Hi, I've got our next product. University labs keep asking for an adult-size walking humanoid that they can run their own control code on. We'd build it to order, one customer at a time, about 50 a year. Every lab brings its own gripper, so each arm has to end in an ISO 9409-1-31.5-4-M5 flange and hold 2 kg there with the arm straight out. They want 29 driven axes, an onboard computer and depth vision to the front. It should stand between 1.5 and 1.9 m, look dark and finished, and weigh about 60 kg.

It walks on flat floors in dry indoor labs, and it has to squat low, so give me at least 120° of knee bend. No jumping. It always works under a hoist with a two-leg sling, and either leg of the sling alone must be able to hold the whole robot. With its arms down it should be under 600 mm wide, so people can wheel it through lab doors on that hoist. Run it from 48 V for two hours of mixed walking and handling. One person should be able to change the battery with no more than one hand tool. We need a stop button on the robot and a radio stop. When either is hit, or the power dies, it should sink down rather than drop.

On money: I'd like parts and bought-in work under €50,000 a robot. We can't sink cash into tooling for 50 a year, and I don't want a shelf full of different spares. How you make it and who supplies it is up to you.

**Design reasoning**

**What one leg has to hold**

I size the joints before the frame. I take 67 kg, my running sum of the pieces, instead of the hoped-for 60 kg, so the weight is 657 N.

On one leg, the hip roll axis carries that weight at half the hip spacing. With the legs 192 mm apart this is 657 × 0.096 = 63 N m. A wider stance would help balance but would load this joint more.

I make the shank 440 mm and the thigh 360 mm. In a squat on flat feet the shin leans by half the knee angle, until the ankle stops it at 40°. There, with the weight over the ankles, each knee sees 329 N × 0.44 × sin 40° = 93 N m, and deeper bending adds nothing. On one leg it is 186 N m.

For the arms I put the 2 kg 100 mm beyond the flange, where a gripper would hold it. The flange is 491 mm from the shoulder, so the load gives 2 × 9.81 × 0.59 = 11.6 N m. The arm itself, about 4 kg at 0.27 m, adds 10.6 N m. The shoulder needs 22 N m, the elbow about 10 and the wrist pitch about 4.5.

**Twenty-nine joints from four modules**

Each leg gets six axes, each arm seven, the waist one and the neck two. Fitting every joint with its own best motor would save some mass, but it would fill the spares shelf. I use four module sizes, named by diameter, all built alike: frameless motor, reducer, crossed roller bearing, two encoders and a driver board in the cap.

Module 104 drives hip roll, hip pitch, knee and waist. Its motor gives 40 A × 0.165 N m/A = 6.6 N m. Through 36:1 at 90% that is about 215 N m peak, with 77 N m rated. A strain wave gear would have no backlash, but one of this torque costs more and takes foot strikes badly. Two planetary stages also let the leg drive the motor backwards, which I need for the stop. Holding a straight leg out level takes about 57 N m at hip pitch, within the rating.

The smaller joints use strain wave gears. Shoulder pitch and roll have module 78 at 100:1 (28 N m rated), arm twist and elbow module 68 (16), forearm twist, wrist and neck module 56 (5.4). All exceed the arm loads above. The head weighs under 1 kg and asks little of the neck.

Hip yaw could sit above the other two hip axes, but there it would run into the waist. I put it in the thigh, so all the leg's bending passes through it. Roll and pitch at their peaks combine to √(215² + 215²) = 304 N m. Module 78 at 80:1 has torque enough, 24 N m rated and 51 peak, but its 30 × 55 bearing is small for that bending. It therefore gets a wider head with the 50 × 80 bearing of module 104, which I expect to bear about 670 N m. The preload of its six M5 hub screws, on a 40 mm circle, has yet to be checked against the same bending.

**Getting the ankle motors out of the foot**

Motors at the ankle would be simplest, but their mass would swing with every step. Two modules 78, also at 80:1, lie one above the other in the shin, 86 mm apart, facing opposite ways. Cranks with a 90 mm lever work rods to a bar at the heel. Moving together they pitch the foot, and moving against each other they roll it. The heel lever matches the crank, so pitch gets 2 × 51 = 102 N m. The rods run 49 mm from the middle, so roll gets 102 × 49/90 = 56 N m.

At 657 N the pitch torque holds the load 155 mm ahead of the ankle. The sole ends at 157 mm, so the foot covers flat walking but not pushing off from the very toe.

**Plates, not castings**

Castings would need patterns for dozens of links. I build nearly all links from flat plates, mostly milled, in 7075 where the loads are high and in 6061 elsewhere. Most of them meet in 1 mm rebates with countersunk screws, and dowels carry the torque in legs, upper arms, elbows and wrists. At the top of the inner thigh plate the section is 62 × 7 mm, less two dowel and two screw holes. It leaves about 2,340 mm³, so 215 N m gives 92 MPa, roughly a fifth of the yield strength. At the edge of a dowel hole it can be up to three times that, so fatigue from walking still has to be worked out. The dowel holes are reamed with both pieces screwed together, so those pieces stay together as sets. That is the price of tight corners without costly tolerances.

The hip pitch and knee forks have a second bearing on the module's cap, so they are held on both sides. Both hip roll modules hang under a 20 mm deck, and a plate across their backs closes the pelvis into a box.

Housings and hubs are turned; hubs are 42CrMo4, except the hip yaw's in 7075. Trays and the switch panel are laser cut, and the battery hatch is also bent. Covers are sintered PA12, mostly 2 to 2.5 mm thick and painted. Moulding would give a better skin, but its tools would break the cost aim at 50 robots a year.

**A torso built round its battery**

A pack 96 × 130 × 160 mm holds 48 V × 15 Ah = 720 Wh. In a backpack it would be easier to reach, but it would pull the robot backwards. It lies low in a cage 142 mm wide. That leaves room for the shoulder pitch modules between cage and arms, with the arms 368 mm apart.

The pack slides out to the rear. The loin shell opens with two thumb screws, the plug pulls by hand, and four M5 nuts free the hatch. Computer, converter and contactors sit on the front tray, power board and two fans on the back one. The depth camera looks out through a slot in the visor.

Cables run outside the joints. The rotor shafts have bores of only 4 or 5 mm, already used by the encoder stem, and the leg cable is 7.5 mm thick. Each limb is a chain of separate cables with a plug at both ends, so a damaged one is changed without opening a joint. The loops can snag, and a leg whose plug is torn out loses its braking too and drops. So does a leg whose fuse blows, as the fuse lies between it and the brake resistor. The driver boards have to short their own motors when they are cut off. How a board keeps its bridge closed without supply until the leg is down is still to be worked out, and then tested by pulling each leg plug with the robot in its hoist.

**When the power goes**

Holding brakes on 29 joints would cost mass and money, and they would freeze the robot in mid-fall. Instead, a changeover contactor drops out whenever its coil loses current and lays the motor bus on a 0.15 ohm resistor. The motors then brake through their own bridges. I estimate that the knees give way at 40 to 100° a second. The robot doesn't balance while it sinks, so the hoist stays necessary.

**Building and mending it**

Every module is closed by its own screws and tested on the bench. Legs are built from the shin upward and hung under the deck. Then come torso, cables, shoulders, torso shells, arms, head and battery. A driver board comes out through the module's cap after two screws, with the module still in its link.

**Check against the brief**

- Height: met, 1,706 mm, between 1,500 and 1,900.
- Width: met, about 510 mm over the arm cables, under 600.
- Mass: missed. The pieces add up to about 67 kg, an estimate until one is weighed. Plates stressed as little as the thigh's have to be pocketed, as far as stiffness and fatigue allow, which is still to be worked out plate by plate. I don't expect that to save 7 kg: modules, battery and electrics alone weigh 42 kg, so over a quarter of the other 25 kg would have to go, covers and screws included. Would you accept what stays above 60 kg?
- Axes: met, 2 × 6 + 2 × 7 + 1 + 2 = 29. Flange: met, four M5 threads on a 31.5 mm circle. Computer and forward depth camera: fitted.
- Own control code: not shown. How a lab's code reaches the drives through computer and controller has to be specified before release.
- Dark, finished look: met, with black anodising and dark painted covers.
- Walking on flat floors: to be tested.
- 2 kg at full stretch: met by calculation, 22 N m against 28 at the shoulder and 4.5 against 5.4 at the wrist, the tightest place.
- Knee bend: met, 135° against 120°. With a straight hip and pointed foot the heel touches a rear hood at 130°. On both legs the rated torque holds only about 64° of bend; deeper squats are for short spells. Balance in a full squat on flat feet is to be tested.
- Hoist: met for a steady, straight pull, 67 kg on an eye rated for 140 kg. One sling leg alone pulls at a slant, where an eye bears less; its maker has to rate the long shank on its post for that. Missed for a drop into a slack sling. The hoist has to follow each squat, which at 120° shortens the legs from 800 to 406 mm: a fall through that much slack would end on the floor. A shock absorber above the sling has to keep the jerk from what slack is left within one eye's rating for a slanting pull; its stroke, still to be worked out and then tested with a drop, costs headroom.
- 48 V: met. Two hours: to be tested; 690 of the 720 Wh at an estimated 330 W give 2.1 hours. A pack aged to 80% gives only 1.7, so it has to be larger or be replaced sooner.
- Battery change: met, one 8 mm spanner.
- Stop button and radio stop receiver: fitted. The receiver is bought as a set with its hand transmitter, and also stops the robot when the radio link is lost. Sinking instead of dropping: missed for a leg whose plug is torn out or whose fuse blows, otherwise to be tested.
- Dry indoor use: met with sealed bearings and face seals; it isn't weatherproof.
- Tooling: met, with drilling jigs but no moulds or dies. Spares: met, four module sizes in six versions, with two kinds of driver board.
- €50,000: not costed. Shared modules, flat plates and untooled covers serve it, as does the short spares list, but only quotes for all parts and bought-in work can settle it, and they have to come before release.

Some joint ranges shrink in combined poses, such as a nod with the head turned, and the controller has to keep those links apart.

**Before it hangs in a customer's sling**

Shock absorber, self-braking driver boards and pocketed plates are missing from the model that follows. The first two hold up its release, as a falling robot can hurt whoever stands beside it; so do the plates, as 67 kg misses the brief.

design.py (build123d, millimetres) builds the pieces and their assembly, and ends with product, the parts list, where each made piece names the folder of its shop programs. Its other words: bodies: what moves as one, the first standing still; joins: how the copies of a body hold; joints: a tree, each at 0 in the pose drawn; loops: pins that close a linkage; couples: gears, screws, belts and cables; cables: drawn only; order: each copy with the way it comes from, and how far; show: about six seconds of the product at work; yearly: how many are made in a year; spec: the ratings, loads, sizes and flows of such a product; drives: what moves each axis; tools: tool points with their payload; balances: it walks, flies, swims or balances; tolerances: datums, sizes and fits that matter, by piece. Part 1 of 6:

FILE: design.py
import functools
import math
from bisect import bisect
from collections import defaultdict, namedtuple
from contextlib import contextmanager
from dataclasses import dataclass, replace
from itertools import accumulate

from build123d import *


# The robot faces -y and its left is +x. Places are given for straight limbs; POSE then turns them.

# ---- Axes
LEG_X = 96  # leg to the middle plane
ANKLE_Z, SHANK, THIGH = 95, 440, 360
KNEE_Z = ANKLE_Z + SHANK
HIP_Z = KNEE_Z + THIGH
WAIST_Y, SPINE_Y = 15, 45  # the waist axis, and neck and arms, stand this far behind the hip pitch axis
ARM_X, SHOULDER_Z = 184, 1362
UPPER_ARM, FOREARM, WRIST = 225, 160, 66  # shoulder to elbow, elbow to wrist pitch, wrist pitch to wrist roll
ELBOW_Z = SHOULDER_Z - UPPER_ARM
WRIST_Z = ELBOW_Z - FOREARM
HAND_Z = WRIST_Z - WRIST
NOD_Z = 1552  # neck pitch axis
STRIDE, ARM_SPREAD, ELBOW_BEND = 2, 2, 4

# ---- Fits and screws
FIT = 0.03  # a pilot is this much under its H7 bore
PRESS, JOURNAL_PRESS = 0.02, 0.008  # interference of a press fit, and of a shaft in a ball bearing (k5), whose outer ring slides in an H7 seat
BOND = 0.02  # play of a seat for retaining compound
HARD_PRESS = 0.04  # of the heel bar and the bushes in their reamed holes
NIP = 0.09  # the seats of an output bearing are this much narrower than its rings (0 to -0.075), so that the screws clamp the narrowest too
GAP = 1  # between a mount plate and the link that turns over it
LEAD = 0.3  # lead-in chamfer of seats and pilots
EDGE = 0.5  # chamfer of outside edges
PITCH = {2: 0.4, 2.5: 0.45, 3: 0.5, 4: 0.7, 5: 0.8, 6: 1, 8: 1.25}  # ISO 261
CLEARANCE = {2: 2.4, 2.5: 2.9, 3: 3.4, 4: 4.5, 5: 5.5, 6: 6.6}  # ISO 273
LENGTHS = (4, 5, 6, 8, 10, 12, 14, 16, 18, 20, 25, 30, 35, 40, 45, 50)
CAP, BUTTON, SUNK = "ISO4762", "ISO7380", "ISO10642"  # classes 12.9, 10.9 and 10.9; every screw goes in with medium threadlocker
SUNK_HEAD = 2.24  # countersunk head over thread diameter
KEY = {CAP: {2: 1.5, 2.5: 2, 3: 2.5, 4: 3, 5: 4, 6: 5}, BUTTON: {2.5: 1.5, 3: 2, 4: 2.5, 5: 3, 6: 4}, SUNK: {2: 1.3, 2.5: 1.5, 3: 2, 4: 2.5, 5: 3, 6: 4}}
HEAD = {CAP: {2: 3.8, 2.5: 4.5, 3: 5.5, 4: 7, 5: 8.5, 6: 10}, BUTTON: {2.5: 4.7, 3: 5.7, 4: 7.6, 5: 9.5, 6: 10.5}}

# ---- Joint modules
Bolts = namedtuple("Bolts", "pcd m n start")
Bearing = namedtuple("Bearing", "bore d width split")  # split: the diameter between its rings
Motor = namedtuple("Motor", "d stack overhang inside gap bore rim slots poles foot")  # foot: how far from the axis the foot of its plug ends
Reducer = namedtuple("Reducer", "d width pitch length boss bore")  # ring diameter and width, tooth circle, length over all, output boss, input bore
Connector = namedtuple("Connector", "size row pins amps hood")  # its socket's outline and distance from the axis, (place, hole) of its pins, its rating, its plug's height
Driver = namedtuple("Driver", "d cap screws bus motor amps")  # diameters of board and cap, two screws, connectors of bus and motor, peak phase current

PROUD = 1.5  # the output bearing stands this far out of its housing, and centres the mount plate
PILOT_H = 2
MOTOR_WALL, REAR_FLANGE, CAP_FLANGE, SPIGOT = 6, 2.5, 2, 1.2
LID_T, LID_PLAY = 1.5, 0.4  # under the lid, the driver board comes out through the cap while the module stays in its link
PAD_FILM, SEAT_W, PIN_RELIEF = 0.5, 6.5, (5, 1.5)  # the board lies on an insulating thermal pad, on a ring seat with a groove under the bus sockets' pins
WAVE_GAP, WAVE_SQUEEZE = 0.5, 0.2  # a wave washer behind the rear bearing preloads both rotor bearings
BOSS_T, BOSS_PILOT = 4.5, 8  # the reducer's output boss and the pilot that it sits on
PIN_WALL, PIN_SLOT = 0.2, 0.12  # wall and slot of a fitted spring pin ISO 8752, over its diameter
BOARD_T = 1.6
STEM_D, STEM_IN = 3, 10  # the stem that takes the output's angle back to the board
STEM_SEAL_W = 2  # a lip seal in the rotor shaft's tip runs on that stem, and keeps the grease in the gear room
JOURNAL_FLANGE, RETAINER_D, RETAINER_SCREWS, RETAINER_PLAY = (21, 1), 32, Bolts(26, 2, 3, 90), 0.1  # a wave generator thrusts both ways: its bearing is clamped by its flange
STATOR_KEY, KEY_IN, KEY_BEHIND = (2.5, 8), 0.8, 3  # a dowel stands so far into the stator's keyway, so far behind its seat
REAM_STOCK, REAM_SHORT = 0.2, 0.5  # a blind reamed hole is drilled this much smaller and deeper
# The stem's magnet is magnetised across its diameter, and gives the chip on the axis 64 mT. The rotor's ring has 10 or 14 poles on its face: their fields cancel on the axis,
# and give the chip at its rim 55 mT or more, against 2 mT from the stem
STEM_MAGNET, RING_MAGNET, RING_POLES, RING_CHIP = (3, 2), (20, 8, 2), {20: 10, 14: 14}, 10.5  # RING_POLES: by the motor's poles
DRIVE_FLAT = 0.6
MAGNET_GAP = 2  # from both magnets to the board that carries the encoder chips
SOCKET_GAP, SOCKET_WALL, TONGUE = 0.6, 1.2, 3.5  # between the bus's two sockets, in and out; round a plug's keyed tongue, and its length
SOCKET_PROUD = 0.5  # the bus sockets stand this far out of the lid, so that a plug seats on its socket alone
MOTOR_SOCKET_H, PLUG_FOOT, PLUG_PLAY = 4.5, 3, 0.5  # the motor's plug stands on the winding, through a slot in the rear plate; the board goes onto it with its socket
PLUG_FLOAT, PLUG_END_PLAY = 0.4, 0.6  # that plug floats in its socket by so much each way, across and along, so the board rests on its pad alone
# Pins of the bus: 48 V, 0 V, CAN high, CAN low. Pins of a motor: thermistor, U, V, W, thermistor
SMALL_BUS = Connector((12, 6), 11, ((-3.9, 1.5), (-0.7, 1.5), (2.4, 0.7), (4.4, 0.7)), 15, 8)
LARGE_BUS = Connector((15, 7), 17, ((-5, 2.4), (-0.9, 2.4), (3.1, 0.7), (5.3, 0.7)), 40, 10)
SMALL_MOTOR = Connector((14, 4), 15, ((-5.5, 0.7), (-3, 1.4), (0, 1.4), (3, 1.4), (5.5, 0.7)), 15, 0)
LARGE_MOTOR = Connector((20, 6), 21, ((-8.3, 0.7), (-4.6, 2.4), (0, 2.4), (4.6, 2.4), (8.3, 0.7)), 40, 0)


@dataclass(frozen=True)
class Module:
    """Depths run from the face under the mount plate back to the cap."""
    d: int
    plate: float
    bearing: Bearing
    hub: float
    pilot: float
    output: Bolts
    mount: Bolts
    boss: Bolts
    pins: Bolts  # spring pins between the boss's screws: they share the peak torque with them, and yield to the scatter of the reducer's holes
    reducer: Reducer
    motor: Motor
    journal: Bearing
    rear: Bolts
    driver: Driver
    cap: float

    face = property(lambda s: s.plate + GAP)  # height of the output face
    seat = property(lambda s: s.bearing.width - PROUD)
    ring_back = property(lambda s: s.seat + s.reducer.length)
    ring_front = property(lambda s: s.ring_back - s.reducer.width)
    seam = property(lambda s: s.ring_back - 2.5)
    wall = property(lambda s: s.ring_back + MOTOR_WALL)
    stack_front = property(lambda s: s.wall + 0.5 + s.motor.overhang)
    stack_back = property(lambda s: s.stack_front + s.motor.stack)
    mouth = property(lambda s: s.stack_back + s.motor.overhang + 2)
    back = property(lambda s: s.mouth + REAR_FLANGE + CAP_FLANGE)  # the rear mounting face
    journal_back = property(lambda s: s.stack_back + 3 + s.journal.width)
    track = property(lambda s: s.journal_back + 2)  # the shoulder that the encoder's ring sits on
    board = property(lambda s: s.track + RING_MAGNET[2] + MAGNET_GAP)
    end = property(lambda s: s.back + s.cap)
    head = property(lambda s: s.output.pcd / 2 + 1.12 * s.output.m + 2)  # radius of a plate on the output
    hollow = property(lambda s: s.reducer.bore // 2)  # bore of the rotor shaft
    stem_seal = property(lambda s: s.hollow + 1)  # its outside
    pin_length = property(lambda s: 2 * int(s.pins.m + 1))  # half in the hub, half in the boss
    spacer = property(lambda s: round(s.end - LID_T - s.board - BOARD_T))  # between board and lid
    dowel = property(lambda s: max(2.5, s.output.m - 1))  # clocks the link on the hub
    closing = property(lambda s: Bolts(s.mount.pcd, max(2.5, s.mount.m - 1), 2, 90))  # these two pairs of screws keep the module shut without a link
    cap_closing = property(lambda s: Bolts(s.rear.pcd, 2, 2, 0))


B6800, B6801 = Bearing(10, 19, 5, 12.9), Bearing(12, 21, 5, 14.9)
SMALL_DRIVER, LARGE_DRIVER = Driver(40, 44, Bolts(34, 2, 2, 0), SMALL_BUS, SMALL_MOTOR, 8), Driver(54, 60, Bolts(47, 2.5, 2, 0), LARGE_BUS, LARGE_MOTOR, 40)
J56 = Module(56, 4, Bearing(20, 36, 8, 27.7), 30, 15, Bolts(24, 3, 4, 45), Bolts(44, 3, 4, 45), Bolts(14, 3, 6, 0), Bolts(15, 2.5, 3, 30),
             Reducer(50, 4.5, 35.6, 13, 24, 8), Motor(40, 8, 3.5, 25.5, 0.4, 17, 1.5, 12, 14, 17), B6800, Bolts(50, 2.5, 4, 45), SMALL_DRIVER, 10)
J68 = Module(68, 4, Bearing(25, 41, 8, 32.7), 35, 18, Bolts(29, 3, 6, 0), Bolts(54, 3, 6, 0), Bolts(18, 4, 6, 30), Bolts(19, 2.5, 3, 0),
             Reducer(60, 5, 43.2, 14, 29, 8), Motor(50, 8, 4, 35, 0.6, 26, 1.6, 18, 20, 22.5), B6800, Bolts(59, 3, 4, 45), SMALL_DRIVER, 9.5)
J78 = Module(78, 6, Bearing(30, 55, 10, 42.1), 47, 25, Bolts(38, 4, 6, 0), Bolts(62, 3, 6, 0), Bolts(22, 4, 6, 30), Bolts(22, 3, 3, 0),
             Reducer(70, 6, 50.8, 15.5, 35, 8), Motor(60, 10, 4.5, 43, 0.6, 33, 1.8, 18, 20, 27.5), B6800, Bolts(69, 3, 4, 45), LARGE_DRIVER, 10)
J104 = Module(104, 8, Bearing(50, 80, 13, 64.3), 70, 44, Bolts(58, 5, 8, 22.5), Bolts(90, 4, 8, 22.5), Bolts(32, 5, 8, 0), Bolts(40, 5, 4, 22.5),
              Reducer(98, 20, 80, 23.5, 60, 10), Motor(85, 23, 5.5, 63, 0.6, 51, 2.2, 18, 20, 37), B6801, Bolts(93, 4, 6, 30), LARGE_DRIVER, 13)
# Hip yaw: all of the leg's bending passes through it, so module 78 gets a head with the large bearing, which bears 670 N m of tilt
J95 = replace(J78, d=95, plate=14, bearing=J104.bearing, hub=58, output=Bolts(40, 5, 6, 0), mount=Bolts(87, 4, 6, 30))
YAW_FLANGE, YAW_HEAD, YAW_THREAD = 2.5, 18.5, 11  # the hub's flange behind the bearing, the length of the head, and the reach of the screws in head and hub
YAW_DROP = J95.seat + YAW_FLANGE - J78.seat  # the pieces of module 78 lie this much deeper
SEAL_W, SEAL_SQUEEZE, SEAL_STRETCH = 1.5, 0.25, 0.9  # greased face seal, stretched by so much on the hub, between a mount plate and the link over it
CARRIER_T, CARRIER_GRIP, CARRIER_SINK = 6, 10.5, 9.5  # the planet carrier's plate; the large hub under the heads of its screws, and their counterbores
SUN_D = 16  # planetary stages of 16, 32 and 80: 6 to 1 each
GUARD_DEPTHS, GUARD_ANGLES, GUARD_M = (6, 64), (-45, 0, 45), 3  # radial screws of the hip and knee guards
# At the joint: motor torque x ratio x efficiency (0.7 strain wave, 0.9 planetary), or the reducer's rating if that is less.
RATINGS = {(104, 36): {"rated": 77, "peak": 215, "speed": 400}, (78, 80): {"rated": 24, "peak": 51, "speed": 300}, (78, 100): {"rated": 28, "peak": 57, "speed": 240},
           (68, 100): {"rated": 16, "peak": 37, "speed": 300}, (56, 100): {"rated": 5.4, "peak": 19, "speed": 300}}

# ---- Links. A cheek stands across its joint's axis, with a tail that takes a cross plate in a rebate
REBATE, LIP_W = 1, 8
IDLER, IDLER_SHOULDER, IDLER_FLOAT = Bearing(60, 75, 7, 67.5), 63, 0.2  # 6712, pressed onto a shoulder of the cap of a hip or knee module; it floats in its cheek
Corner = namedtuple("Corner", "m spread count pin pin_spread lip", defaults=(2, 0, 0, 0))  # a row of screws and two dowels, from the middle; a lip of that height takes a second row
Cheek = namedtuple("Cheek", "j role t radius reach cross half corner windows taps neck", defaults=((), (), 0))  # windows: (from, to, width) along the tail; neck: radius of the blend from head to tail
Cross = namedtuple("Cross", "j role t y0 y1 half radius corner ends", defaults=((0, 1),))  # spans y0 to y1 between its cheeks; ends: those that are tapped
LEG_CORNER, WRIST_CORNER = Corner(5, 12, 3, 6, 23), Corner(3, 6, 2, 3, 13)  # the dowels carry the joints' torque

LEG_FRONT = 39.5  # hip pitch and knee modules: mount face, inward of the leg's middle
LEG_BACK, FORK = J104.back - LEG_FRONT, LEG_FRONT + J104.face
FORK_BASE = Cross(J104, "output", 14, -FORK, FORK, 28, 37, LEG_CORNER)
FORK_CHEEK = Cheek(J104, "output", 8, 38, 68, FORK_BASE.t, FORK_BASE.half, LEG_CORNER)
FORK_IDLER = FORK_CHEEK._replace(role="idler", radius=42)
HIP_BASE = Cross(J95, "output", 14, -LEG_FRONT, LEG_BACK, 30, 32, LEG_CORNER)
HIP_CHEEK = Cheek(J104, "mount", J104.plate, 52, 74, HIP_BASE.t, HIP_BASE.half, LEG_CORNER, ((62, 62, 10),))
HIP_BACK = HIP_CHEEK._replace(role="back", t=5)
YAW_Z = HIP_Z - HIP_CHEEK.reach - HIP_BASE.t - J95.face  # mount face of the hip yaw module
THIGH_BLOCK = Cross(J95, "mount", J95.plate, -FORK, FORK, 31, 6, LEG_CORNER._replace(count=2, pin_spread=25))  # its radius is that of the lobes round the module's screws; inside the thigh
THIGH_WEB = Cross(None, None, 10, -FORK, FORK, 22, 0, Corner(4, 15))
WEB_Z = 690
THIGH_SCREWS = {"front": ((-16, 770), (-16, 645)), "rear": ((16, 770), (16, 645))}  # y and z of the covers' screws
THIGH_CHEEK = Cheek(J104, "output", 8, 40, YAW_Z - KNEE_Z, THIGH_BLOCK.t, THIGH_BLOCK.half, THIGH_BLOCK.corner, ((72, 132, 16), (178, 222, 16)), neck=30)
THIGH_IDLER = THIGH_CHEEK._replace(role="idler", radius=43)
KNEE_CHEEK = Cheek(J104, "mount", J104.plate, 52, 58, 14, 30, LEG_CORNER, neck=7)
KNEE_BACK = KNEE_CHEEK._replace(role="back", t=5)
GUARD_T, GUARD_SWEEP, GUARD_RIM, GUARD_SIDES = 1.5, 135, 5, 16  # its facets are those of a polygon with so many sides

SHIN_X, SHIN_T = J78.back / 2, J78.plate  # inner faces of the shin plates
SHIN_TOP, SHIN_NECK, SHIN_HALF = KNEE_Z - KNEE_CHEEK.reach - KNEE_CHEEK.cross, 14, KNEE_CHEEK.half
SHIN_RELIEF = 0.3  # a shin plate bears on the head with its end; the shoulder of its rebate stays this far clear
UPPER_Z, LOWER_Z = 306, 220  # the two ankle modules
SHIN_TIE = Cross(None, None, 10, -SHIN_X, SHIN_X, 18, 0, Corner(4, 10))
TIE_Z = 152
SHIN_SCREW = (-14, 425)
CRANK, CRANK_DROP, CRANK_T = 90, 15, 7  # crank and heel lever are alike, so each rod closes a parallelogram
CRANK_WAIST = (46, -74, -40)  # centre and radius of the hollow in each flank: the upper crank passes the lower module's cap
BALL_D, BALL_W, BALL_NECK, ROD_M = 14, 14, 8.4, 6  # rod end with misalignment necks
EYE_D, EYE_W, EYE_REACH, EYE_SHANK, EYE_THREAD, NUT_H = 20, 6, 30, 10, 14, 3.2
ROD_D, ROD_IN = 8, 11
ROD_X = SHIN_X + J78.face + CRANK_T + BALL_W / 2
PIVOT, PIVOT_M, PIVOT_THREAD, PIVOT_HEAD = 8, 6, 11, (13, 5.5)  # ISO 7379 shoulder screws
BUSH = (8, 10, 15, 1)  # bore, outside, flange, flange thickness
PITCH_BUSH, ROLL_BUSH = 5.5, 7.5  # lengths
PITCH_PIVOT, ROLL_PIVOT, PIVOT_PLAY, HEAD_PLAY = 10, 12, 0.2, 0.4  # shoulder lengths; play between the bushes' flanges, and under a head
CROSS_Y, CROSS_ARM, LUG_T = 22, 20, 8  # ankle cross
SOLE_T, FOOT_T, FOOT_HALF, TOE_Y, HEEL_Y = 6, 8, 48, -150, 122
KEEL_W, KEEL_SCREWS, HEEL_BAR, HEEL_THREAD = 24, (-80, -55, 55, 72), 12, 12.5
SHOE_SCREWS = (-85, 60)

ROLL_Y = FORK_CHEEK.reach + FORK_BASE.t + J104.face  # mount face of the hip roll modules
HIP_MOUNT_T, HIP_MOUNT_HALF, HIP_MOUNT_BOLT = 12, 56, 45
HIP_MOUNT_CORNER = Corner(6, HIP_MOUNT_BOLT, 2, 6, 33)  # under the deck
PELVIS_Y, PELVIS_T, PELVIS_SPREAD = ROLL_Y - J104.plate + HIP_MOUNT_T, 8, 34
DECK_Z, DECK_T, DECK_SEAT = HIP_Z + HIP_MOUNT_HALF, 20, 12  # the waist module stands in a recess, on that much of the deck
DECK_WAY, DECK_WINDOW = (72, 107), (135, 50, 76)  # the cables' notch: width, front; over each hip roll module: y, width, length
HIP_TIE_Y, HIP_TIE_R = ROLL_Y + J104.back, 53  # a plate on the backs of both hip roll modules closes the pelvis to a box
HIP_TIE_ARCH = (60, 54)  # clears the ankle cranks when the knees are fully bent: its centre under the hip axis, radius
ROLL_GUARD, ROLL_GUARD_SCREWS, ROLL_GUARD_WAY = (86, 24, 5), (38, 65), 12  # a hood over their plugs, which the ankle rods pass: diameter, height, wall; its screws' spread; its cable notches
RIB_T, RIB_TOE, RIB_DROP, RIB_SCREWS = 12, 52, 64, ((75, 87), (20, 52))  # under the deck
PELVIS_SCREWS, IMU_SIZE, IMU_Z, IMU_SCREWS = ((-9, 866), (9, 866)), (40, 36, 14), 868, ((-16, 8), (16, 8))
WAIST_Z = DECK_Z + DECK_SEAT + J104.back  # mount face of the waist module

FLOOR_Z, FLOOR_T = WAIST_Z + J104.face, 10  # torso cage
CAGE_FRONT, CAGE_BACK, SIDE_T, PANEL_T = -15, 100, 8, 4
BEAM_Z, BEAM_T, BEAM_HALF = 1418, 14, 30
SHOULDER_BASE = Cross(J78, "output", 10, -26, J78.back - 26, 26, 0, Corner(4, 19))
SHOULDER_CHEEK = Cheek(J78, "mount", J78.plate, 39, 40, SHOULDER_BASE.t, SHOULDER_BASE.half, SHOULDER_BASE.corner, neck=7)
SHOULDER_BACK = SHOULDER_CHEEK._replace(role="back", t=5)
PITCH_X = ARM_X - SHOULDER_CHEEK.reach - SHOULDER_BASE.t - J78.face  # mount face of the shoulder pitch modules
CAGE_X = PITCH_X - J78.back  # outer faces of the torso's sides
SHOULDER_MOUNT_T, SHOULDER_MOUNT_SPREAD, SIDE_SPREAD = 12, 22, 34
EYE_X, EYE_POST, EYE_BOLT_IN = 125, (20, 8.5, 27), 13  # the lifting eyes stand clear of the shells on posts: outside, bore, height
FLOOR_BACK, FLOOR_SCREWS = 68, (-7, 8, 45, 60)  # the cables go down behind the floor, where they are laid in with their plugs on
BATTERY, BATTERY_PLAY, BATTERY_GRIP = (96, 130, 160), 1, (60, 18, 14)  # the pack slides out backward, by a grip in its back: wide, high, deep
BAY_WALL, BAY_SCREWS, PAD, PAD_GAP = 2.5, ((57, 1100), (57, 1200)), (50, 40, 4), 3  # it lies in a sleeve, between two squeezed foam pads
BATTERY_Y, BATTERY_Z, GRIP_Z = CAGE_FRONT + PAD_GAP + BATTERY[1] / 2, FLOOR_Z + FLOOR_T + BAY_WALL, 1172
HATCH, HATCH_Z, HATCH_STUDS, STUD = (148, 100, 3), 1135, (1094, 1176), (5, 25)  # the hatch holds the pack, and braces the cage's back against the waist's torque
HATCH_RISE, HATCH_ROOM = CAGE_FRONT + BATTERY[1] + 2 * PAD_GAP - CAGE_BACK, BATTERY[0] / 2 + 2 * BATTERY_PLAY
STUD_HOLE = 5.8  # ISO 273 coarse, as four bends lie between the holes
FLANGE_NUT, CLINCH_NUT = (8, 5, 11.8, 1), (7.9, 2, 5.4, 0.9)  # DIN 6923 M5: flats, height, flange, its thickness; M4: body, height, shank, its length
THUMB_SCREW, THUMB_HEAD, THUMB_KNURL = (4, 20), (16, 3.5, 8, 9.5), 46  # DIN 464: disc, its thickness, collar, height
NECK_WAY, PELVIS_WAY, ARM_WAY = (39, 16, 34), (19, 27, 20, 32), (66, 1287, 34, 48)  # lined slots that pass a cable with its plug: place, width, length
LEG_CABLE, ARM_CABLE, NECK_CABLE, IMU_CABLE = 7.5, 5.5, 4.5, 4  # two FEP cores of 4, 1.5, 0.75 and 0.25 mm2, and a CAN pair
LINER_T, CLIP_REACH, CLIP_W, CLIP_T, CLIP_PLAY, CLIP_SPACER, ARM_CLIP = 1, 9, 8, 1.2, 0.5, 10, (6, 1318)  # slot liners and cable clips
LEG_CLIP, WAIST_CLIP, HIP_CLIP = (84, FLOOR_Z + FLOOR_T / 2), (66, 1072), (11, 944)  # on the torso's sides and the hip tie: the waist's slack lies between them
FRONT_PLATE_Z, BACK_PLATE_Z = (1072, 1385), (1235, 1405)  # trays of the electrics
FRONT_PLATE_SCREWS, BACK_PLATE_SCREWS = (1085, 1175, 1262, 1373), (1245, 1322, 1392)
COMPUTER, COMPUTER_Z = (110, 110, 36), 1318
COMPUTER_FINS = (16, 6.25, 4, 18)  # slots, pitch, width, depth
CONTACTOR, UNIT_X, UNIT_Z = (36, 44, 40), 24, 1290  # two, inside the front tray
CONVERTER, RESISTOR, CONVERTER_Z, TRAY_WAY = (44, 44, 20), (30, 50, 16), 1202, (1250, 20, 90)  # outside it, and the slot for their leads
CONTROLLER, CONTROLLER_Z, RECEIVER, RECEIVER_Z, SIDE_UNIT_Y = (96, 104, 25), 1210, (56, 36, 18), 1236, 48  # outside the left and the right side plate
SIDE_WINDOW = (46, 1158, 1184, 56)  # y, from, to, width
POWER_BOARD, POWER_Z, POWER_SPACER, POWER_WINDOW = (116, 70), 1285, 16, (96, 1342)  # inside the back tray, with all its plugs in a notch: width, top
# The power board's sockets, seen from behind: x and y
BUS_SOCKETS = {"left leg": (-24, -31), "waist": (0, -31), "right leg": (24, -31), "left arm": (-39, 28), "neck": (22, 28), "right arm": (39, 28)}
BLADE_IN, BLADE_PEG = 10.5, 2.4  # the lower row's blade fuse holders lie this far inward of their sockets, each with a peg
MAIN, MAIN_AT, MAIN_H, BATTERY_PLUG = Connector((24, 10), 0, ((-5.5, 4), (5.5, 4)), 120, 11), (0, 27), 6, (16, 1204)  # the battery's connectors: on the board, and on the pack's back, over the hatch
SOCKETS = {"switch": (-42, 0), "start": (-18, 0), "stop": (12, 0), "charger": (41, 0), "controller": (0, -11), "receiver": (41, -21), "battery": (-21, 27), "coil": (28, 10),
           "converter": (-10, 10), "computer": (-27, 10), "left fan": (-42, 10), "right fan": (42, 10)}
TERMINAL_H = 10  # height of a small socket with its plug
IO_PANEL, IO_Z, IO_SPACER = (124, 44, 3), 1322, 45  # in the back
PANEL_M, PANEL_DEEP = 16, 28  # 16 mm panel devices: their socket, article, head, rise, finish, grams
PANEL_DEVICES = {"Main switch": ("switch", "latching push switch 16 mm, 48 V 3 A", 18, 7, "steel", 14), "Start button": ("start", "push button 16 mm, 1 NO, 48 V 3 A", 18, 7, "green plastic", 14),
                 "Stop button": ("stop", "emergency stop button 16 mm, 2 NC, 48 V 3 A", 30, 22, "red plastic", 20), "Charge socket": ("charger", "circular panel socket 16 mm, 4 poles, 10 A", 18, 9, "steel", 16)}
FAN, FAN_X, FAN_Z, COMPUTER_FAN = (50, 15, 40), 26, 1377, (60, 15, 50)  # side, depth, screw pitch; two blow out through the back, one onto the computer's fins
CHEST_SCREWS, BELLY_SCREWS, FLANK_SCREWS = ((-8, 1195), (-8, 1290)), ((-8, 1108), (-8, 1150)), ((30, 1092), (30, 1275))
FLANK_SPACER = 30  # under the upper screw, so that the flank slides up past the controller
BACK_SCREWS, LOIN_SCREW, LOIN_BOSS = ((61, 1275), (61, 1366)), (35, 1125), (14, 15)  # the loin shell has thumb screws, in bosses of that diameter and length

TWIST_Z = 1220  # mount face of the arm twist modules
ARM_BLOCK = Cross(J68, "back", 10, SHOULDER_BASE.y0 - J78.face, 30, 25, 34, Corner(4, 11, 2, 4, 20, 14), (0,))  # its lip is under the cap
CAP_SCREWS = (34, 70)  # below the shoulder axis
ARM_CHEEK = Cheek(J78, "output", 7, 27, SHOULDER_Z - TWIST_Z - J68.back - ARM_BLOCK.t - ARM_BLOCK.corner.lip, ARM_BLOCK.t + ARM_BLOCK.corner.lip, ARM_BLOCK.half, ARM_BLOCK.corner, ((48, 56, 16),), tuple((0, down) for down in CAP_SCREWS))
ARM_COLLAR, FOREARM_COLLAR, WAIST_COLLAR = (76, 44), (68, 22), (124, 0)  # diameter and skirt
ELBOW_FRONT = 24
ELBOW_BASE = Cross(J68, "output", 11, -ELBOW_FRONT - J68.face, 22, 20, 22, Corner(4, 8, 2, 4, 16, 9.5), (0,))
ELBOW_CHEEK = Cheek(J68, "output", 7, 24, TWIST_Z - J68.face - ELBOW_BASE.t - ELBOW_BASE.corner.lip - ELBOW_Z, ELBOW_BASE.t + ELBOW_BASE.corner.lip, ELBOW_BASE.half, ELBOW_BASE.corner, ((36, 42, 20),))
FOREARM_BLOCK = Cross(J56, "back", 8, -ELBOW_FRONT, J68.back - ELBOW_FRONT, 30, 0, Corner(3, 25))
FOREARM_CHEEK = Cheek(J68, "mount", J68.plate, 34, 59, FOREARM_BLOCK.t, FOREARM_BLOCK.half, FOREARM_BLOCK.corner, ((46, 46, 17),))
FOREARM_BACK = FOREARM_CHEEK._replace(role="back")
FOREARM_Z = ELBOW_Z - FOREARM_CHEEK.reach - FOREARM_BLOCK.t - J56.back  # mount face of the forearm twist modules
SLEEVE_ANGLES, SLEEVE_DEPTH = (-105, -75, 90), 13
WRIST_FRONT = 22
WRIST_BASE = Cross(J56, "output", 9, -WRIST_FRONT - J56.face, 18, 18, 0, WRIST_CORNER, (0,))
CUFF_SCREW = (0, 24)
WRIST_CHEEK = Cheek(J56, "output", 5, 18, FOREARM_Z - J56.face - WRIST_BASE.t - WRIST_Z, WRIST_BASE.t, 16, WRIST_CORNER, (), (CUFF_SCREW,))
WRIST_MOUNT = Cheek(J56, "mount", J56.plate, 28, (WRIST - 8) / 2, 8, 17, WRIST_CORNER, neck=7)
TOOL_FLANGE, TOOL_RECESS, TOOL_DOWEL = Bolts(31.5, 5, 4, 45), 20, 5  # ISO 9409-1-31.5-4-M5

NECK_Z = BEAM_Z + BEAM_T - J56.plate  # mount face of the neck yaw module
NECK_BASE = Cross(J56, "output", 9, -WRIST_FRONT, J56.back - WRIST_FRONT, 20, 0, Corner(3, 13))
NECK_CHEEK = Cheek(J56, "mount", J56.plate, 28, NOD_Z - NECK_Z - J56.face - NECK_BASE.t, NECK_BASE.t, NECK_BASE.half, NECK_BASE.corner, ((42, 92, 18),))
NECK_BACK = NECK_CHEEK._replace(role="back")
HEAD_Z, HEAD_T, HEAD_HALF, HEAD_BACK, HEAD_CHEEK_T, HEAD_SPREAD = 1605, 8, 64, 95, 9, 12  # head frame
CAMERA, CAMERA_Y, CAMERA_SCREWS = (110, 28, 22), -58, 25  # wide, high, deep
LENSES = ((-47.5, 11), (-8, 4), (18, 10), (47.5, 11))  # place and diameter
HELMET_SCREWS, VISOR_SCREWS = {"front": (-4, 16), "rear": (44, 70)}, (14, -26)
COLLAR_D, COLLAR_TOP, COLLAR_EAR = 96, 1517, 56

# ---- Skins. Oval rows: z, half width, front, back, widest line, fullness in front and behind. Faceted rows: z, half width, front, back, nose, sweep, heel, blend
WALL, SEAM, COVER_M, COVER_SEAT, COVER_BOSS, COVER_SINK = 2.5, 0.4, 3, 2.5, 11, 6.5
TORSO_ROWS = ((1045, 99, -32, 126, 40, 3.6, 3.4), (1110, 103, -36, 135, 40, 3.5, 3.3), (1170, 110, -50, 146, 42, 3.3, 3.2), (1250, 124, -71, 158, 45, 3, 3.2), (1295, 134, -87, 162, 45, 2.8, 3.2),
              (1328, 142, -97, 163, 45, 2.7, 3.2), (1365, 152, -88, 162, 45, 2.5, 3.1), (1410, 158, -64, 154, 45, 2.5, 3), (1440, 149, -55, 143, 47, 2.6, 2.8), (1456, 122, -52, 135, 48, 2.4, 2.5),
              (1469, 92, -49, 130, 47, 2.1, 2.3), (1492, 74, -47, 123, 44, 2, 2.1), (1530, 60, -42, 114, 42, 2, 2))
HEAD_ROWS = ((1492, 44, -30, 98, 34, 2, 2), (1515, 56, -49, 104, 32, 2, 2), (1550, 69, -67, 114, 30, 2.1, 2.1), (1590, 78, -74, 124, 30, 2.5, 2.2), (1625, 80, -74, 128, 30, 2.7, 2.2),
             (1660, 74, -67, 121, 28, 2.5, 2.1), (1685, 57, -47, 101, 26, 2.2, 2), (1700, 33, -18, 69, 25, 2, 2), (1706, 9, 13, 37, 25, 2, 2))
THIGH_ROWS = ((585, 61, -50, 52, 27, 18, 16, 8), (640, 62, -53, 66, 28, 20, 22, 8), (720, 63, -55, 82, 28, 22, 28, 8), (815, 63, -53, 86, 28, 21, 30, 8))
SHIN_ROWS = ((110, 22, -40, 30, 10, 14, 8, 4), (215, 31, -52, 40, 13, 17, 8, 5), (305, 39, -55, 55, 17, 22, 10, 6), (395, 46, -55, 66, 22, 26, 12, 7), (470, 47, -52, 62, 26, 24, 12, 7))
SHOE_ROWS = ((2, 57, -167, 135, -45, 3.2, 4.8), (28, 58, -162, 136, -45, 3.1, 4.7), (50, 56, -132, 135, -25, 2.7, 4.2), (70, 52, -88, 132, 5, 2.4, 3.8), (90, 46, -45, 127, 30, 2.2, 3.6))
CAP_ROWS = ((1275, 38, -45, 42, 28, 8, 12, 5), (1320, 42, -46, 46, 29, 11, 12, 5), (1362, 44.5, -47, 47, 33, 10, 10, 5), (1410, 42, -45, 45, 32, 8, 8, 5))
SLEEVE_ROWS = ((995, 39.5, -39.5, 39.5, 0, 2, 2), (1030, 40, -40, 40, 0, 2.2, 2.2), (1075, 40, -41, 41, 0, 2.6, 2.6))
CUFF_ROWS = ((865, 31, -37, 38, 0, 3.4, 3.4), (885, 34, -38, 40, 0, 3.6, 3.6), (920, 34.5, -38, 40, 0, 3.8, 3.8))
THIN_WALL = 2

TORSO_BOTTOM, ARMHOLE, FLANK_SET = 1060, (54, 1368), 3
BELLY_Z = 1168  # the torso's shells are parted here to fit the printer
DOOR = (156, 1255)  # the loin shell is the battery's door: width and top of its tongue
COLLAR_LINE = ((-120, 1478), (-47, 1486), (-10, 1498), (46, 1515), (170, 1516))  # top edge of the torso, seen from the side
BREAST_EDGE = ((96, 1040), (93, 1100), (90, 1160), (88, 1220), (90, 1280), (97, 1330), (105, 1366), (124, 1398))
TRIM_EDGE, TRIM_TIP = ((126, 1380), (130, 1355), (136, 1325)), 1306
BREAST_CREASE = ((85, 1040), (82, 1100), (79, 1160), (77, 1220), (79, 1280), (84, 1330), (86, 1365), (80, 1388))
BELLY_SLOT, BELLY_RIM, BELLY_CORNER = (10, 1121), 7, ((52, 1095), (62, 1050), (120, 1050), (120, 1095))
PATCH = ((-30, 1), (-17, -21), (14, -18), (26, 5), (2, 21))  # on its own plane
PATCH_AT, PATCH_NORMAL = (62, -57, 1405), (0.24, -0.88, 0.41)
PATCH_SINK = 1.2  # its pocket's floor lies this far behind that plane
FLANK_FOOT = ((14, 1050), (60, 1050), (60, 1115), (-5, 1115))  # here the flank is edged from the side, so that its wall stays whole
FLANK_RIBS = (((-80, 1335), (-72, 1290), (-58, 1235)), ((-62, 1352), (-56, 1295), (-42, 1232)), ((-30, 1325), (-32, 1275), (-24, 1228)), ((0, 1300), (-8, 1260), (-6, 1224)))
VENTS, DUCT_WALL = (7, 6.5, 96, 4), 2  # in the back, on a duct from the fans: count, pitch, width, slot
HELMET_LINE, HELMET_SEAM = ((-100, 1492), (-40, 1505), (45, 1531), (140, 1553)), 28
VISOR_EDGE = ((0, 1516), (30, 1527), (52, 1566), (62, 1626), (54, 1670), (28, 1693), (0, 1698))
VISOR_RIB = 30  # depth of the ribs under the visor's tab
EYE_SLOT = ((114, 31), (122, 50))  # at the camera's face, and at the mouth
TEMPLE = ((22, 1658), (-28, 1640), (-26, 1580), (-12, 1545), (10, 1532), (22, 1536))
CREASE_W, CREASE_DEPTH = 2, 0.8
CROWN_CREASES, THIGH_CREASE, SHIN_CREASE, SLEEVE_FLUTES = ((30, 38), 1672), 616, ((3, 140), (7, 300), (14, 465)), ((32, 44, 56), 1008, 1044)
CROWN_START = -15  # the crown's creases begin at this y, behind the thin rim at the visor
THIGH_OUTLINE, THIGH_SEAM, KNEE_SCOOP = ((-70, 596), (-34, 598), (-18, 614), (30, 622), (100, 650), (100, 772), (30, 804), (-70, 804)), 6, (104, 695)
CRANK_RECESS = (32, 58, 655, 762)  # in each rear corner of the thigh cover: from the middle, its floor's y, bottom and top
SHIN_OUTLINE = ((-70, 122), (-28, 122), (-32, 175), (-41.5, 200), (-41.5, 322), (-22, 350), (10, 366), (50, 392), (46, 425), (24, 459), (-70, 459))
SHOE_OUTLINE, SHOE_MOUTH = ((-180, 6.5), (150, 6.5), (150, 84), (122, 82), (104, 64), (-10, 60), (-58, 82), (-180, 82)), ((-60, 0), (38, 56))
CAP_OUTLINE, CAP_BAND, CAP_NOTCH = ((-24, 1284), (60, 1284), (60, 1345), (36, 1385), (12, 1400), (-20, 1402), (-33, 1368), (-24, 1340)), (37, 1362), (27, 1306)
HOOD_T, HOOD_SWEEP = 2, (-20, 135)  # on the shoulder roll module: the cap swings over it
CAP_CREASES = (((14, 1386), (26, 1330), (31, 1292)), ((-12, 1392), (12, 1340), (21, 1292)))
SLEEVE_OUTLINE = ((-50, 1003), (50, 1003), (50, 1066), (-18, 1066), (-38, 1050), (-50, 1048))
CUFF_Z, CUFF_NOTCH, CUFF_RIM = (871, HAND_Z + 2), 20, (3, 0.6)
BIB, COLLARBONE = ((12, 1418), (34, 1450), (50, 1477)), ((76, 1429), (88, 1439), (102, 1445))  # the hollow under the collar, and a crease from each patch to the shoulder
THIGH_SCOOP = ((39, 632), (47, 632), (54, 690), (58, 794), (43, 794))  # down each cheek of the thigh
SHOE_TONGUE, VISOR_LIPS = (34, -125), (88, (1593, 1656))  # the tongue's seams: from the middle, and how far forward; creases under and over the camera: length, heights
PELVIS_ROWS = ((842, 17, 45, 100, 70, 3, 3), (862, 23, 8, 100, 60, 3, 6), (905, 25, -14, 100, 55, 3, 6), (955, 25, -26, 100, 50, 3, 6))
# Where a seam meets the skin at a slant, the wall ends in a land of about 1 along these lines, seen from the side
VISOR_LAND = ((-53, 1508), (-44, 1523), (-42, 1536), (-42, 1556), (-47, 1586), (-47, 1607), (-47, 1627), (-41, 1649), (-35, 1666), (-24, 1684), (-19, 1694), (-20, 1704))
TRIM_LAND, TRIM_END = ((80, 1313), (28, 1317), (-7, 1324), (-29, 1340), (-39, 1360), (-44, 1385)), 21
FLANK_TOP_LAND = ((15, 1326), (0, 1330), (-20, 1342), (-31, 1359), (-34, 1377), (-30, 1400))
FLANK_FOOT_LAND = ((15, 1055), (6, 1076), (-3, 1100), (-12, 1130), (-22, 1152))
BELLY_LAND = ((2, 1055), (-5, 1081), (-11, 1109), (-15, 1125), (-18, 1142))


# ---- Features
UP = (Align.CENTER, Align.CENTER, Align.MIN)
DOWN = (Align.CENTER, Align.CENTER, Align.MAX)


def spun(profile):
    """The solid of a closed (radius, z) profile about Z."""
    return Solid.revolve(Face(Wire.make_polygon([(r, 0, z) for r, z in profile])), 360, Axis.Z)


def broken(profile):
    """A corner given as (radius, z, chamfer) becomes its two points."""
    points = []
    for before, corner, after in zip(profile[-1:] + profile, profile, profile[1:] + profile[:1]):
        for other in (before, after) if len(corner) > 2 else (None,):
            share = corner[2] / math.dist(corner[:2], other[:2]) if other else 0
            points.append(tuple(round(corner[i] + share * ((other or corner)[i] - corner[i]), 4) for i in (0, 1)))
    return points


def turn(profile):
    """Revolves a (radius, z) profile into the part being built."""
    with BuildSketch(Plane.XZ, mode=Mode.PRIVATE) as section:
        with BuildLine():
            Polyline(*broken(profile), close=True)
        make_face()
    revolve(section.sketch, Axis.Z)


def ring(inside, outside, z0, z1, edge=0):
    """The profile of a plain ring."""
    corner = (edge,) if edge else ()
    return [(inside / 2, z0), (outside / 2, z0, *corner), (outside / 2, z1, *corner), (inside / 2, z1)]


def bolt_circle(bolts):
    return PolarLocations(bolts.pcd / 2, bolts.n, bolts.start)


def tap_drill(m):
    return round(m - PITCH[m], 2) if m != 8 else 6.8


def ream_drill(d):
    return round(d - REAM_STOCK, 1)


class TappedHole(BasePartObject):
    """A thread down from the location. A blind one is drilled two pitches deeper and ends in the drill's point."""

    def __init__(self, m, depth, through=False):
        core, floor = tap_drill(m) / 2, -depth - 2 * PITCH[m]
        tail = [(0, -depth)] if through else [(core, -depth), (core, floor), (0, floor - core * math.tan(math.radians(31)))]
        super().__init__(spun([(0, 0), (m / 2, 0), (m / 2, -depth), *tail]), mode=Mode.SUBTRACT)


class ScrewHole(BasePartObject):
    """A clearance hole down from the location, countersunk to take an ISO 10642 head flush."""

    def __init__(self, m, depth, sunk=False):
        r, mouth = CLEARANCE[m] / 2, SUNK_HEAD * m / 2
        top = [(mouth, 0), (r, r - mouth)] if sunk else [(r, 0)]
        super().__init__(spun([(0, 0), *top, (r, -depth), (0, -depth)]), mode=Mode.SUBTRACT)


class Bore(BasePartObject):
    """A flat-bottomed bore down from the location, with a lead-in at its mouth."""

    def __init__(self, d, depth, lead=0):
        top = [(d / 2 + lead, 0), (d / 2, -lead)] if lead else [(d / 2, 0)]
        super().__init__(spun([(0, 0), *top, (d / 2, -depth), (0, -depth)]), mode=Mode.SUBTRACT)


class ReamedHole(BasePartObject):
    """A blind hole for a pin, which stops where the reamer stopped."""

    def __init__(self, d, depth, point=118):
        core, floor = ream_drill(d) / 2, -depth - REAM_SHORT
        super().__init__(spun([(0, 0), (d / 2, 0), (d / 2, -depth), (core, -depth), (core, floor), (0, floor - core / math.tan(math.radians(point / 2)))]), mode=Mode.SUBTRACT)


def facing(at, z, x=None):
    """A place whose z points along z."""
    z = Vector(z)
    return Plane(at, x or ((1, 0, 0) if abs(z.X) < 0.9 else (0, 1, 0)), z).location


def under(z):
    """A place on a face at z that looks down; x stays."""
    return facing((0, 0, z), (0, 0, -1))


def round_about(radius, angles, z):
    """Places on a cylinder about Z that look outward; angle 0 is +x."""
    return [Rot(0, 0, a) * facing((radius, 0, z), (1, 0, 0)) for a in angles]


# ---- Standard parts
@functools.cache
def make_screw(kind, m, length):
    key, point = KEY[kind][m], 0.12 * m
    shank = [(m / 2, point - length), (m / 2 - point, -length), (0, -length)]
    top = {CAP: m, BUTTON: 0.55 * m, SUNK: 0}[kind]
    with BuildPart() as screw:
        if kind == SUNK:
            turn([(0, 0), (SUNK_HEAD * m / 2, 0), (m / 2, (1 - SUNK_HEAD) * m / 2), *shank])
        else:
            r = HEAD[kind][m] / 2
            crown = [(r - 0.1 * m, top), (r, 0.9 * m)] if kind == CAP else [(0.45 * m, top), (0.8 * r, 0.6 * top), (r, 0.15 * top)]
            turn([(0, top), *crown, (r, 0), (m / 2, 0), *shank])
        with BuildSketch(Plane.XY.offset(top)):
            RegularPolygon(key / 2, 6, major_radius=False)
        extrude(amount=-0.4 * m, mode=Mode.SUBTRACT)
    return screw.part


def ball_track(b, play):
    r, c, h = b.split / 2 + play, b.width / 2, b.width / 10
    return [(r, c - h), (r - h, c), (r, c + h)]


def make_bearing_inner(b):
    with BuildPart() as inner:
        turn([(b.bore / 2, 0), (b.split / 2, 0), *ball_track(b, 0), (b.split / 2, b.width), (b.bore / 2, b.width)])
    return inner.part


def make_bearing_outer(b):
    with BuildPart() as outer:
        turn([(b.split / 2 + 0.05, 0), (b.d / 2, 0, LEAD), (b.d / 2, b.width, LEAD), (b.split / 2 + 0.05, b.width), *ball_track(b, 0.05)[::-1]])
    return outer.part


def make_flanged_outer(b):
    d, t = JOURNAL_FLANGE
    with BuildPart() as outer:
        add(make_bearing_outer(b))
        turn(ring(b.d - 1, d, b.width - t, b.width))
    return outer.part


def make_roller_inner(b):
    """The row of crossed rollers is drawn as one ridge."""
    r, c, h = b.split / 2, b.width / 2, b.width / 4
    with BuildPart() as inner:
        turn([(b.bore / 2, 0, LEAD), (r - 0.25, 0), (r - 0.25, c - h), (r + h - 0.25, c), (r - 0.25, c + h), (r - 0.25, b.width), (b.bore / 2, b.width, LEAD)])
    return inner.part


def make_roller_outer(b):
    r, c, h = b.split / 2 + 0.05, b.width / 2, b.width / 4
    with BuildPart() as outer:
        turn([(r, 0), (b.d / 2, 0, EDGE), (b.d / 2, b.width, EDGE), (r, b.width), (r, c + h - 0.2), (r + h - 0.2, c), (r, c - h + 0.2)])
    return outer.part


def make_disc(d, height, bore=0):
    with BuildPart() as disc:
        turn(ring(bore, d, 0, height))
    return disc.part


def make_dowel(d, length):
    with BuildPart() as dowel:
        turn(ring(0, d, 0, length, d / 10))
    return dowel.part


def make_spring_pin(d, length):
    """As it sits in its hole. The slot faces -y, which on a bolt circle is the line of the load."""
    r, wall = d / 2, PIN_WALL * d
    with BuildPart() as pin:
        turn([(r - wall, 0), (r - wall / 2, 0), (r, wall), (r, length - wall), (r - wall / 2, length), (r - wall, length)])
        with Locations((0, -r, 0)):
            Box(PIN_SLOT * d, d, length, align=UP, mode=Mode.SUBTRACT)
    return pin.part


# ---- Joint modules: all pieces share the module's frame, with the output toward +z
def gear_housing_profile(j):
    """In the large module the bearing's shoulder is solid down to the ring gear: it takes the leg's bending."""
    r, seat, cup = j.d / 2, (j.bearing.d + BOND) / 2, j.reducer.pitch / 2 + 1
    shoulder = [(seat - 2.5, -j.ring_front)] if j is J104 else [(cup, -j.ring_front), (cup, -j.seat - 1.5), (seat - 2.5, -j.seat - 1.5)]
    return [(seat, 0, LEAD), (r, 0, EDGE), (r, 0.15 - j.seam, EDGE), (j.reducer.d / 2, 0.15 - j.seam, LEAD), (j.reducer.d / 2, -j.ring_front),
            *shoulder, (seat - 2.5, -j.seat), (seat, -j.seat)]


def make_gear_housing(j):
    with BuildPart() as housing:
        turn(gear_housing_profile(j))
        with bolt_circle(j.mount):
            ScrewHole(j.mount.m, j.ring_front)
        with bolt_circle(j.closing):
            ScrewHole(j.closing.m, j.ring_front, sunk=True)
        if j is J104:
            with Locations(*round_about(j.d / 2, GUARD_ANGLES, -GUARD_DEPTHS[0])):
                TappedHole(GUARD_M, 5.5)
    return housing.part

def yaw_housing_profile():
    r, seat, cup, spigot = J95.d / 2, (J95.bearing.d + BOND) / 2, J78.reducer.pitch / 2 + 1, J78.reducer.d / 2
    floor, seam, front = J95.seat + YAW_FLANGE + 0.5, YAW_DROP + J78.seam - 0.15, YAW_DROP + J78.ring_front
    return [(seat, 0, LEAD), (r, 0, EDGE), (r, -YAW_HEAD, 1), (J78.d / 2, -YAW_HEAD), (J78.d / 2, -seam, EDGE), (spigot, -seam, LEAD), (spigot, -front), (cup, -front), (cup, -floor, LEAD),
            (seat - 2.5, -floor), (seat - 2.5, -J95.seat), (seat, -J95.seat)]


def make_yaw_housing():
    """Screwed to the motor housing behind its bearing; the thigh block has threads of its own in the head."""
    with BuildPart() as housing:
        turn(yaw_housing_profile())
        with bolt_circle(J95.mount):
            TappedHole(J95.mount.m, YAW_THREAD + 1.5)
        with Locations((0, 0, -J95.seat - YAW_FLANGE - 0.5)), bolt_circle(J78.mount):
            ScrewHole(J78.mount.m, J78.reducer.length, sunk=True)
    return housing.part


def motor_housing_profile(j):
    r, stator, coils = j.d / 2, j.motor.d / 2 + 0.025, j.motor.d / 2 - j.motor.rim + 0.7
    seat, lip, recess = j.journal.d / 2, j.wall - j.journal.width, RETAINER_D / 2 + RETAINER_PLAY
    floor = lip + JOURNAL_FLANGE[1]
    stop = [(seat, -lip), (seat - 1.5, -lip), (seat - 1.5, -j.ring_back)] if j is J104 else [(seat, -floor, LEAD), (recess, -floor), (recess, -j.ring_back, LEAD)]
    return [(j.reducer.d / 2, -0.15 - j.seam, LEAD), (r, -0.15 - j.seam, EDGE), (r, -j.mouth, EDGE), (stator, -j.mouth, LEAD), (stator, -j.stack_front),
            (coils, -j.stack_front), (coils, -j.wall), (seat, -j.wall, LEAD), *stop, (j.reducer.d / 2, -j.ring_back)]


def key_place(j):
    """The inner end of the stator's key, looking outward."""
    return facing((0, KEY_IN - j.motor.d / 2, -j.stack_front - KEY_BEHIND), (0, -1, 0))


def make_motor_housing(j):
    with BuildPart() as housing:
        turn(motor_housing_profile(j))
        with Locations((0, 0, -j.ring_back)), bolt_circle(j.mount):
            TappedHole(j.mount.m, 7.5 if j.mount.m == 3 else 8.5)
        with Locations((0, 0, -j.ring_back)), bolt_circle(j.closing):
            TappedHole(j.closing.m, 7)
        for bolts in (j.rear, j.cap_closing):
            with Locations(under(-j.mouth)), bolt_circle(bolts):
                TappedHole(bolts.m, 2.6 * bolts.m)
        with Locations(key_place(j)):
            Cylinder((STATOR_KEY[0] - PRESS) / 2, j.d / 2, align=UP, mode=Mode.SUBTRACT)
        if j is J104:
            with Locations(*round_about(j.d / 2, GUARD_ANGLES, -GUARD_DEPTHS[1])):
                TappedHole(GUARD_M, 5.5)
        else:
            with Locations((0, 0, -j.ring_back)), bolt_circle(RETAINER_SCREWS):
                TappedHole(RETAINER_SCREWS.m, MOTOR_WALL, through=True)
    return housing.part


def retainer_profile():
    """z = 0 is flush with the gear room's floor; the rim stays clear of the housing, so that the screws press on the bearing's flange."""
    bore, flange, lip = B6800.d / 2 - 1, JOURNAL_FLANGE[0] / 2 + RETAINER_PLAY, MOTOR_WALL - B6800.width
    rim = lip + JOURNAL_FLANGE[1] - RETAINER_PLAY
    return [(bore, 0), (RETAINER_D / 2, 0, LEAD), (RETAINER_D / 2, -rim, LEAD), (flange, -rim, LEAD), (flange, -lip), (bore, -lip)]


def make_bearing_retainer():
    with BuildPart() as retainer:
        turn(retainer_profile())
        with bolt_circle(RETAINER_SCREWS):
            ScrewHole(RETAINER_SCREWS.m, MOTOR_WALL, sunk=True)
    return retainer.part


def hub_profile(j):
    seat, shoulder, pilot, boss = j.bearing.bore / 2, j.bearing.split / 2 - 1.25, (j.pilot - FIT) / 2, (BOSS_PILOT - FIT) / 2
    return [(0, j.face + PILOT_H), (pilot, j.face + PILOT_H, LEAD), (pilot, j.face), (j.hub / 2, j.face, EDGE), (j.hub / 2, PROUD + 0.5), (shoulder, PROUD + 0.5),
            (shoulder, PROUD - NIP), (seat, PROUD - NIP), (seat, -j.seat, LEAD), (boss, -j.seat), (boss, -j.seat - 2, LEAD), (0, -j.seat - 2)]


def make_hub(j):
    with BuildPart() as hub:
        turn(hub_profile(j))
        with Locations((0, 0, j.face)), bolt_circle(j.output):
            TappedHole(j.output.m, j.face, through=True)
        with Locations((0, j.output.pcd / 2, j.face)):
            Bore(j.dowel - PRESS, j.face)
        if j is J104:
            with Locations((0, 0, j.face + PILOT_H)), bolt_circle(j.boss):
                CounterBoreHole(CLEARANCE[j.boss.m] / 2, CARRIER_SINK / 2, j.face + PILOT_H + j.seat - CARRIER_GRIP)
        else:
            with Locations(under(-j.seat)), bolt_circle(j.boss):
                TappedHole(j.boss.m, j.boss.m + 2.5)
        with Locations(under(-j.seat)), bolt_circle(j.pins):
            ReamedHole(j.pins.m, j.pin_length / 2, 140)
        with Locations(under(-j.seat - 2)):
            ReamedHole(STEM_D, STEM_IN, 140)  # for the encoder stem
    return hub.part


def yaw_hub_profile():
    j, back = J95, J95.seat + YAW_FLANGE
    seat, pilot, boss = j.bearing.bore / 2, (j.pilot - FIT) / 2, (BOSS_PILOT - FIT) / 2
    return [(0, j.face + PILOT_H), (pilot, j.face + PILOT_H, LEAD), (pilot, j.face), (seat, j.face, LEAD), (seat, -j.seat), (j.hub / 2, -j.seat, LEAD), (j.hub / 2, -back, LEAD),
            (boss, -back), (boss, -back - 2, LEAD), (0, -back - 2)]


def make_yaw_hub():
    """It goes through its bearing from behind; the hip base's screws clamp the inner ring between its flange and the hub ring."""
    j, back = J95, J95.seat + YAW_FLANGE
    with BuildPart() as hub:
        turn(yaw_hub_profile())
        with Locations((0, 0, j.face)), bolt_circle(j.output):
            TappedHole(j.output.m, YAW_THREAD + 1.5)
        with Locations((0, j.output.pcd / 2, j.face)):
            ReamedHole(j.dowel - PRESS, pin_depth(j.dowel), 140)
        with Locations(under(-back)), bolt_circle(j.boss):
            TappedHole(j.boss.m, j.boss.m + 2.5)
        with Locations(under(-back)), bolt_circle(j.pins):
            ReamedHole(j.pins.m, j.pin_length / 2, 140)
        with Locations(under(-back - 2)):
            ReamedHole(STEM_D, STEM_IN, 140)
    return hub.part


def hub_ring_profile():
    bore = (J95.bearing.bore + FIT) / 2
    return [(bore, PROUD - NIP, LEAD), (J95.hub / 2, PROUD - NIP, LEAD), (J95.hub / 2, J95.face, LEAD), (bore, J95.face, LEAD)]


def make_hub_ring():
    with BuildPart() as hub_ring:
        turn(hub_ring_profile())
    return hub_ring.part


def rotor_shaft_profile(j):
    tip, journal, drum = (j.reducer.bore - FIT) / 2, (j.journal.bore + JOURNAL_PRESS) / 2, (j.motor.bore - FIT) / 2
    shoulder, stub, front, back = j.journal.split / 2 - 0.2, (RING_MAGNET[1] - FIT) / 2, j.wall - j.journal.width, j.track + RING_MAGNET[2]
    rotor_front, rotor_back = j.stack_front - 2, j.stack_back + 2
    bore, seal, seal_floor = j.hollow / 2, j.stem_seal / 2, input_front(j) + STEM_SEAL_W
    return [(bore, -seal_floor), (seal, -seal_floor), (seal, -input_front(j), LEAD), (tip, -input_front(j), LEAD), (tip, -front), (journal, -front, LEAD), (journal, -j.wall), (shoulder, -j.wall),
            (shoulder, 1 - rotor_front), (drum + 1.5, 1 - rotor_front), (drum + 1.5, -rotor_front), (drum, -rotor_front), (drum, -rotor_back, LEAD), (shoulder, -rotor_back),
            (shoulder, -rotor_back - 1), (journal, -rotor_back - 1), (journal, -j.track, LEAD), (stub, -j.track), (stub, -back, LEAD), (bore, -back)]


def input_front(j):
    """Depth at which the wave generator, or the sun, begins."""
    return j.ring_back - (9 if j is J104 else j.reducer.width)


def make_rotor_shaft(j):
    with BuildPart() as shaft:
        turn(rotor_shaft_profile(j))
        with Locations((j.reducer.bore / 2 - DRIVE_FLAT + 2, 0, -j.ring_back)):
            Box(4, j.reducer.bore, j.ring_back, align=UP, mode=Mode.SUBTRACT)  # the flat that drives the reducer
    return shaft.part


def make_stem_seal(d):
    """Its open side, with the spring, looks up toward the grease."""
    lip, r, width = (STEM_D - FIT - HARD_PRESS) / 2, (d + HARD_PRESS) / 2, STEM_SEAL_W
    with BuildPart() as seal:
        turn([(lip + 0.1, 0), (r, 0, 0.2), (r, width), (r - 0.25, width), (r - 0.25, 0.7), (lip + 0.4, 0.7), (lip + 0.3, width), (lip + 0.15, width), (lip, width - 0.3), (lip, width - 0.6)])
    return seal.part


def rear_plate_profile(j):
    r, spigot, seat, rim = j.d / 2, j.motor.d / 2, j.journal.d / 2, (j.driver.d + 1 - 2 * FIT) / 2
    nose, washer, top = j.journal_back - j.journal.width, j.journal_back + WAVE_GAP, j.board - PAD_FILM
    return [(seat, -nose, LEAD), (seat + 2.5, -nose), (seat + 2.5, SPIGOT - j.mouth), (spigot, SPIGOT - j.mouth, LEAD), (spigot, -j.mouth), (r, -j.mouth, LEAD), (r, -j.mouth - REAR_FLANGE, LEAD),
            (rim, -j.mouth - REAR_FLANGE), (rim, -top, LEAD), (rim - SEAT_W, -top, LEAD), (rim - SEAT_W, -washer - 1), (seat - 1.5, -washer - 1), (seat - 1.5, -washer), (seat, -washer)]


def motor_plug_outline(connector, foot=0, play=0):
    """The outline of a motor's plug, or with foot that of its foot."""
    inner = connector.row - connector.size[1] / 2
    outer = foot or inner + connector.size[1]
    with BuildSketch(mode=Mode.PRIVATE) as outline, Locations((0, -(inner + outer) / 2)):
        RectangleRounded(connector.size[0] + 2 * play, outer - inner + 2 * play, 1.5 + play)
    return outline.sketch


def plug_way(j):
    return motor_plug_outline(j.driver.motor, j.motor.foot, PLUG_PLAY)
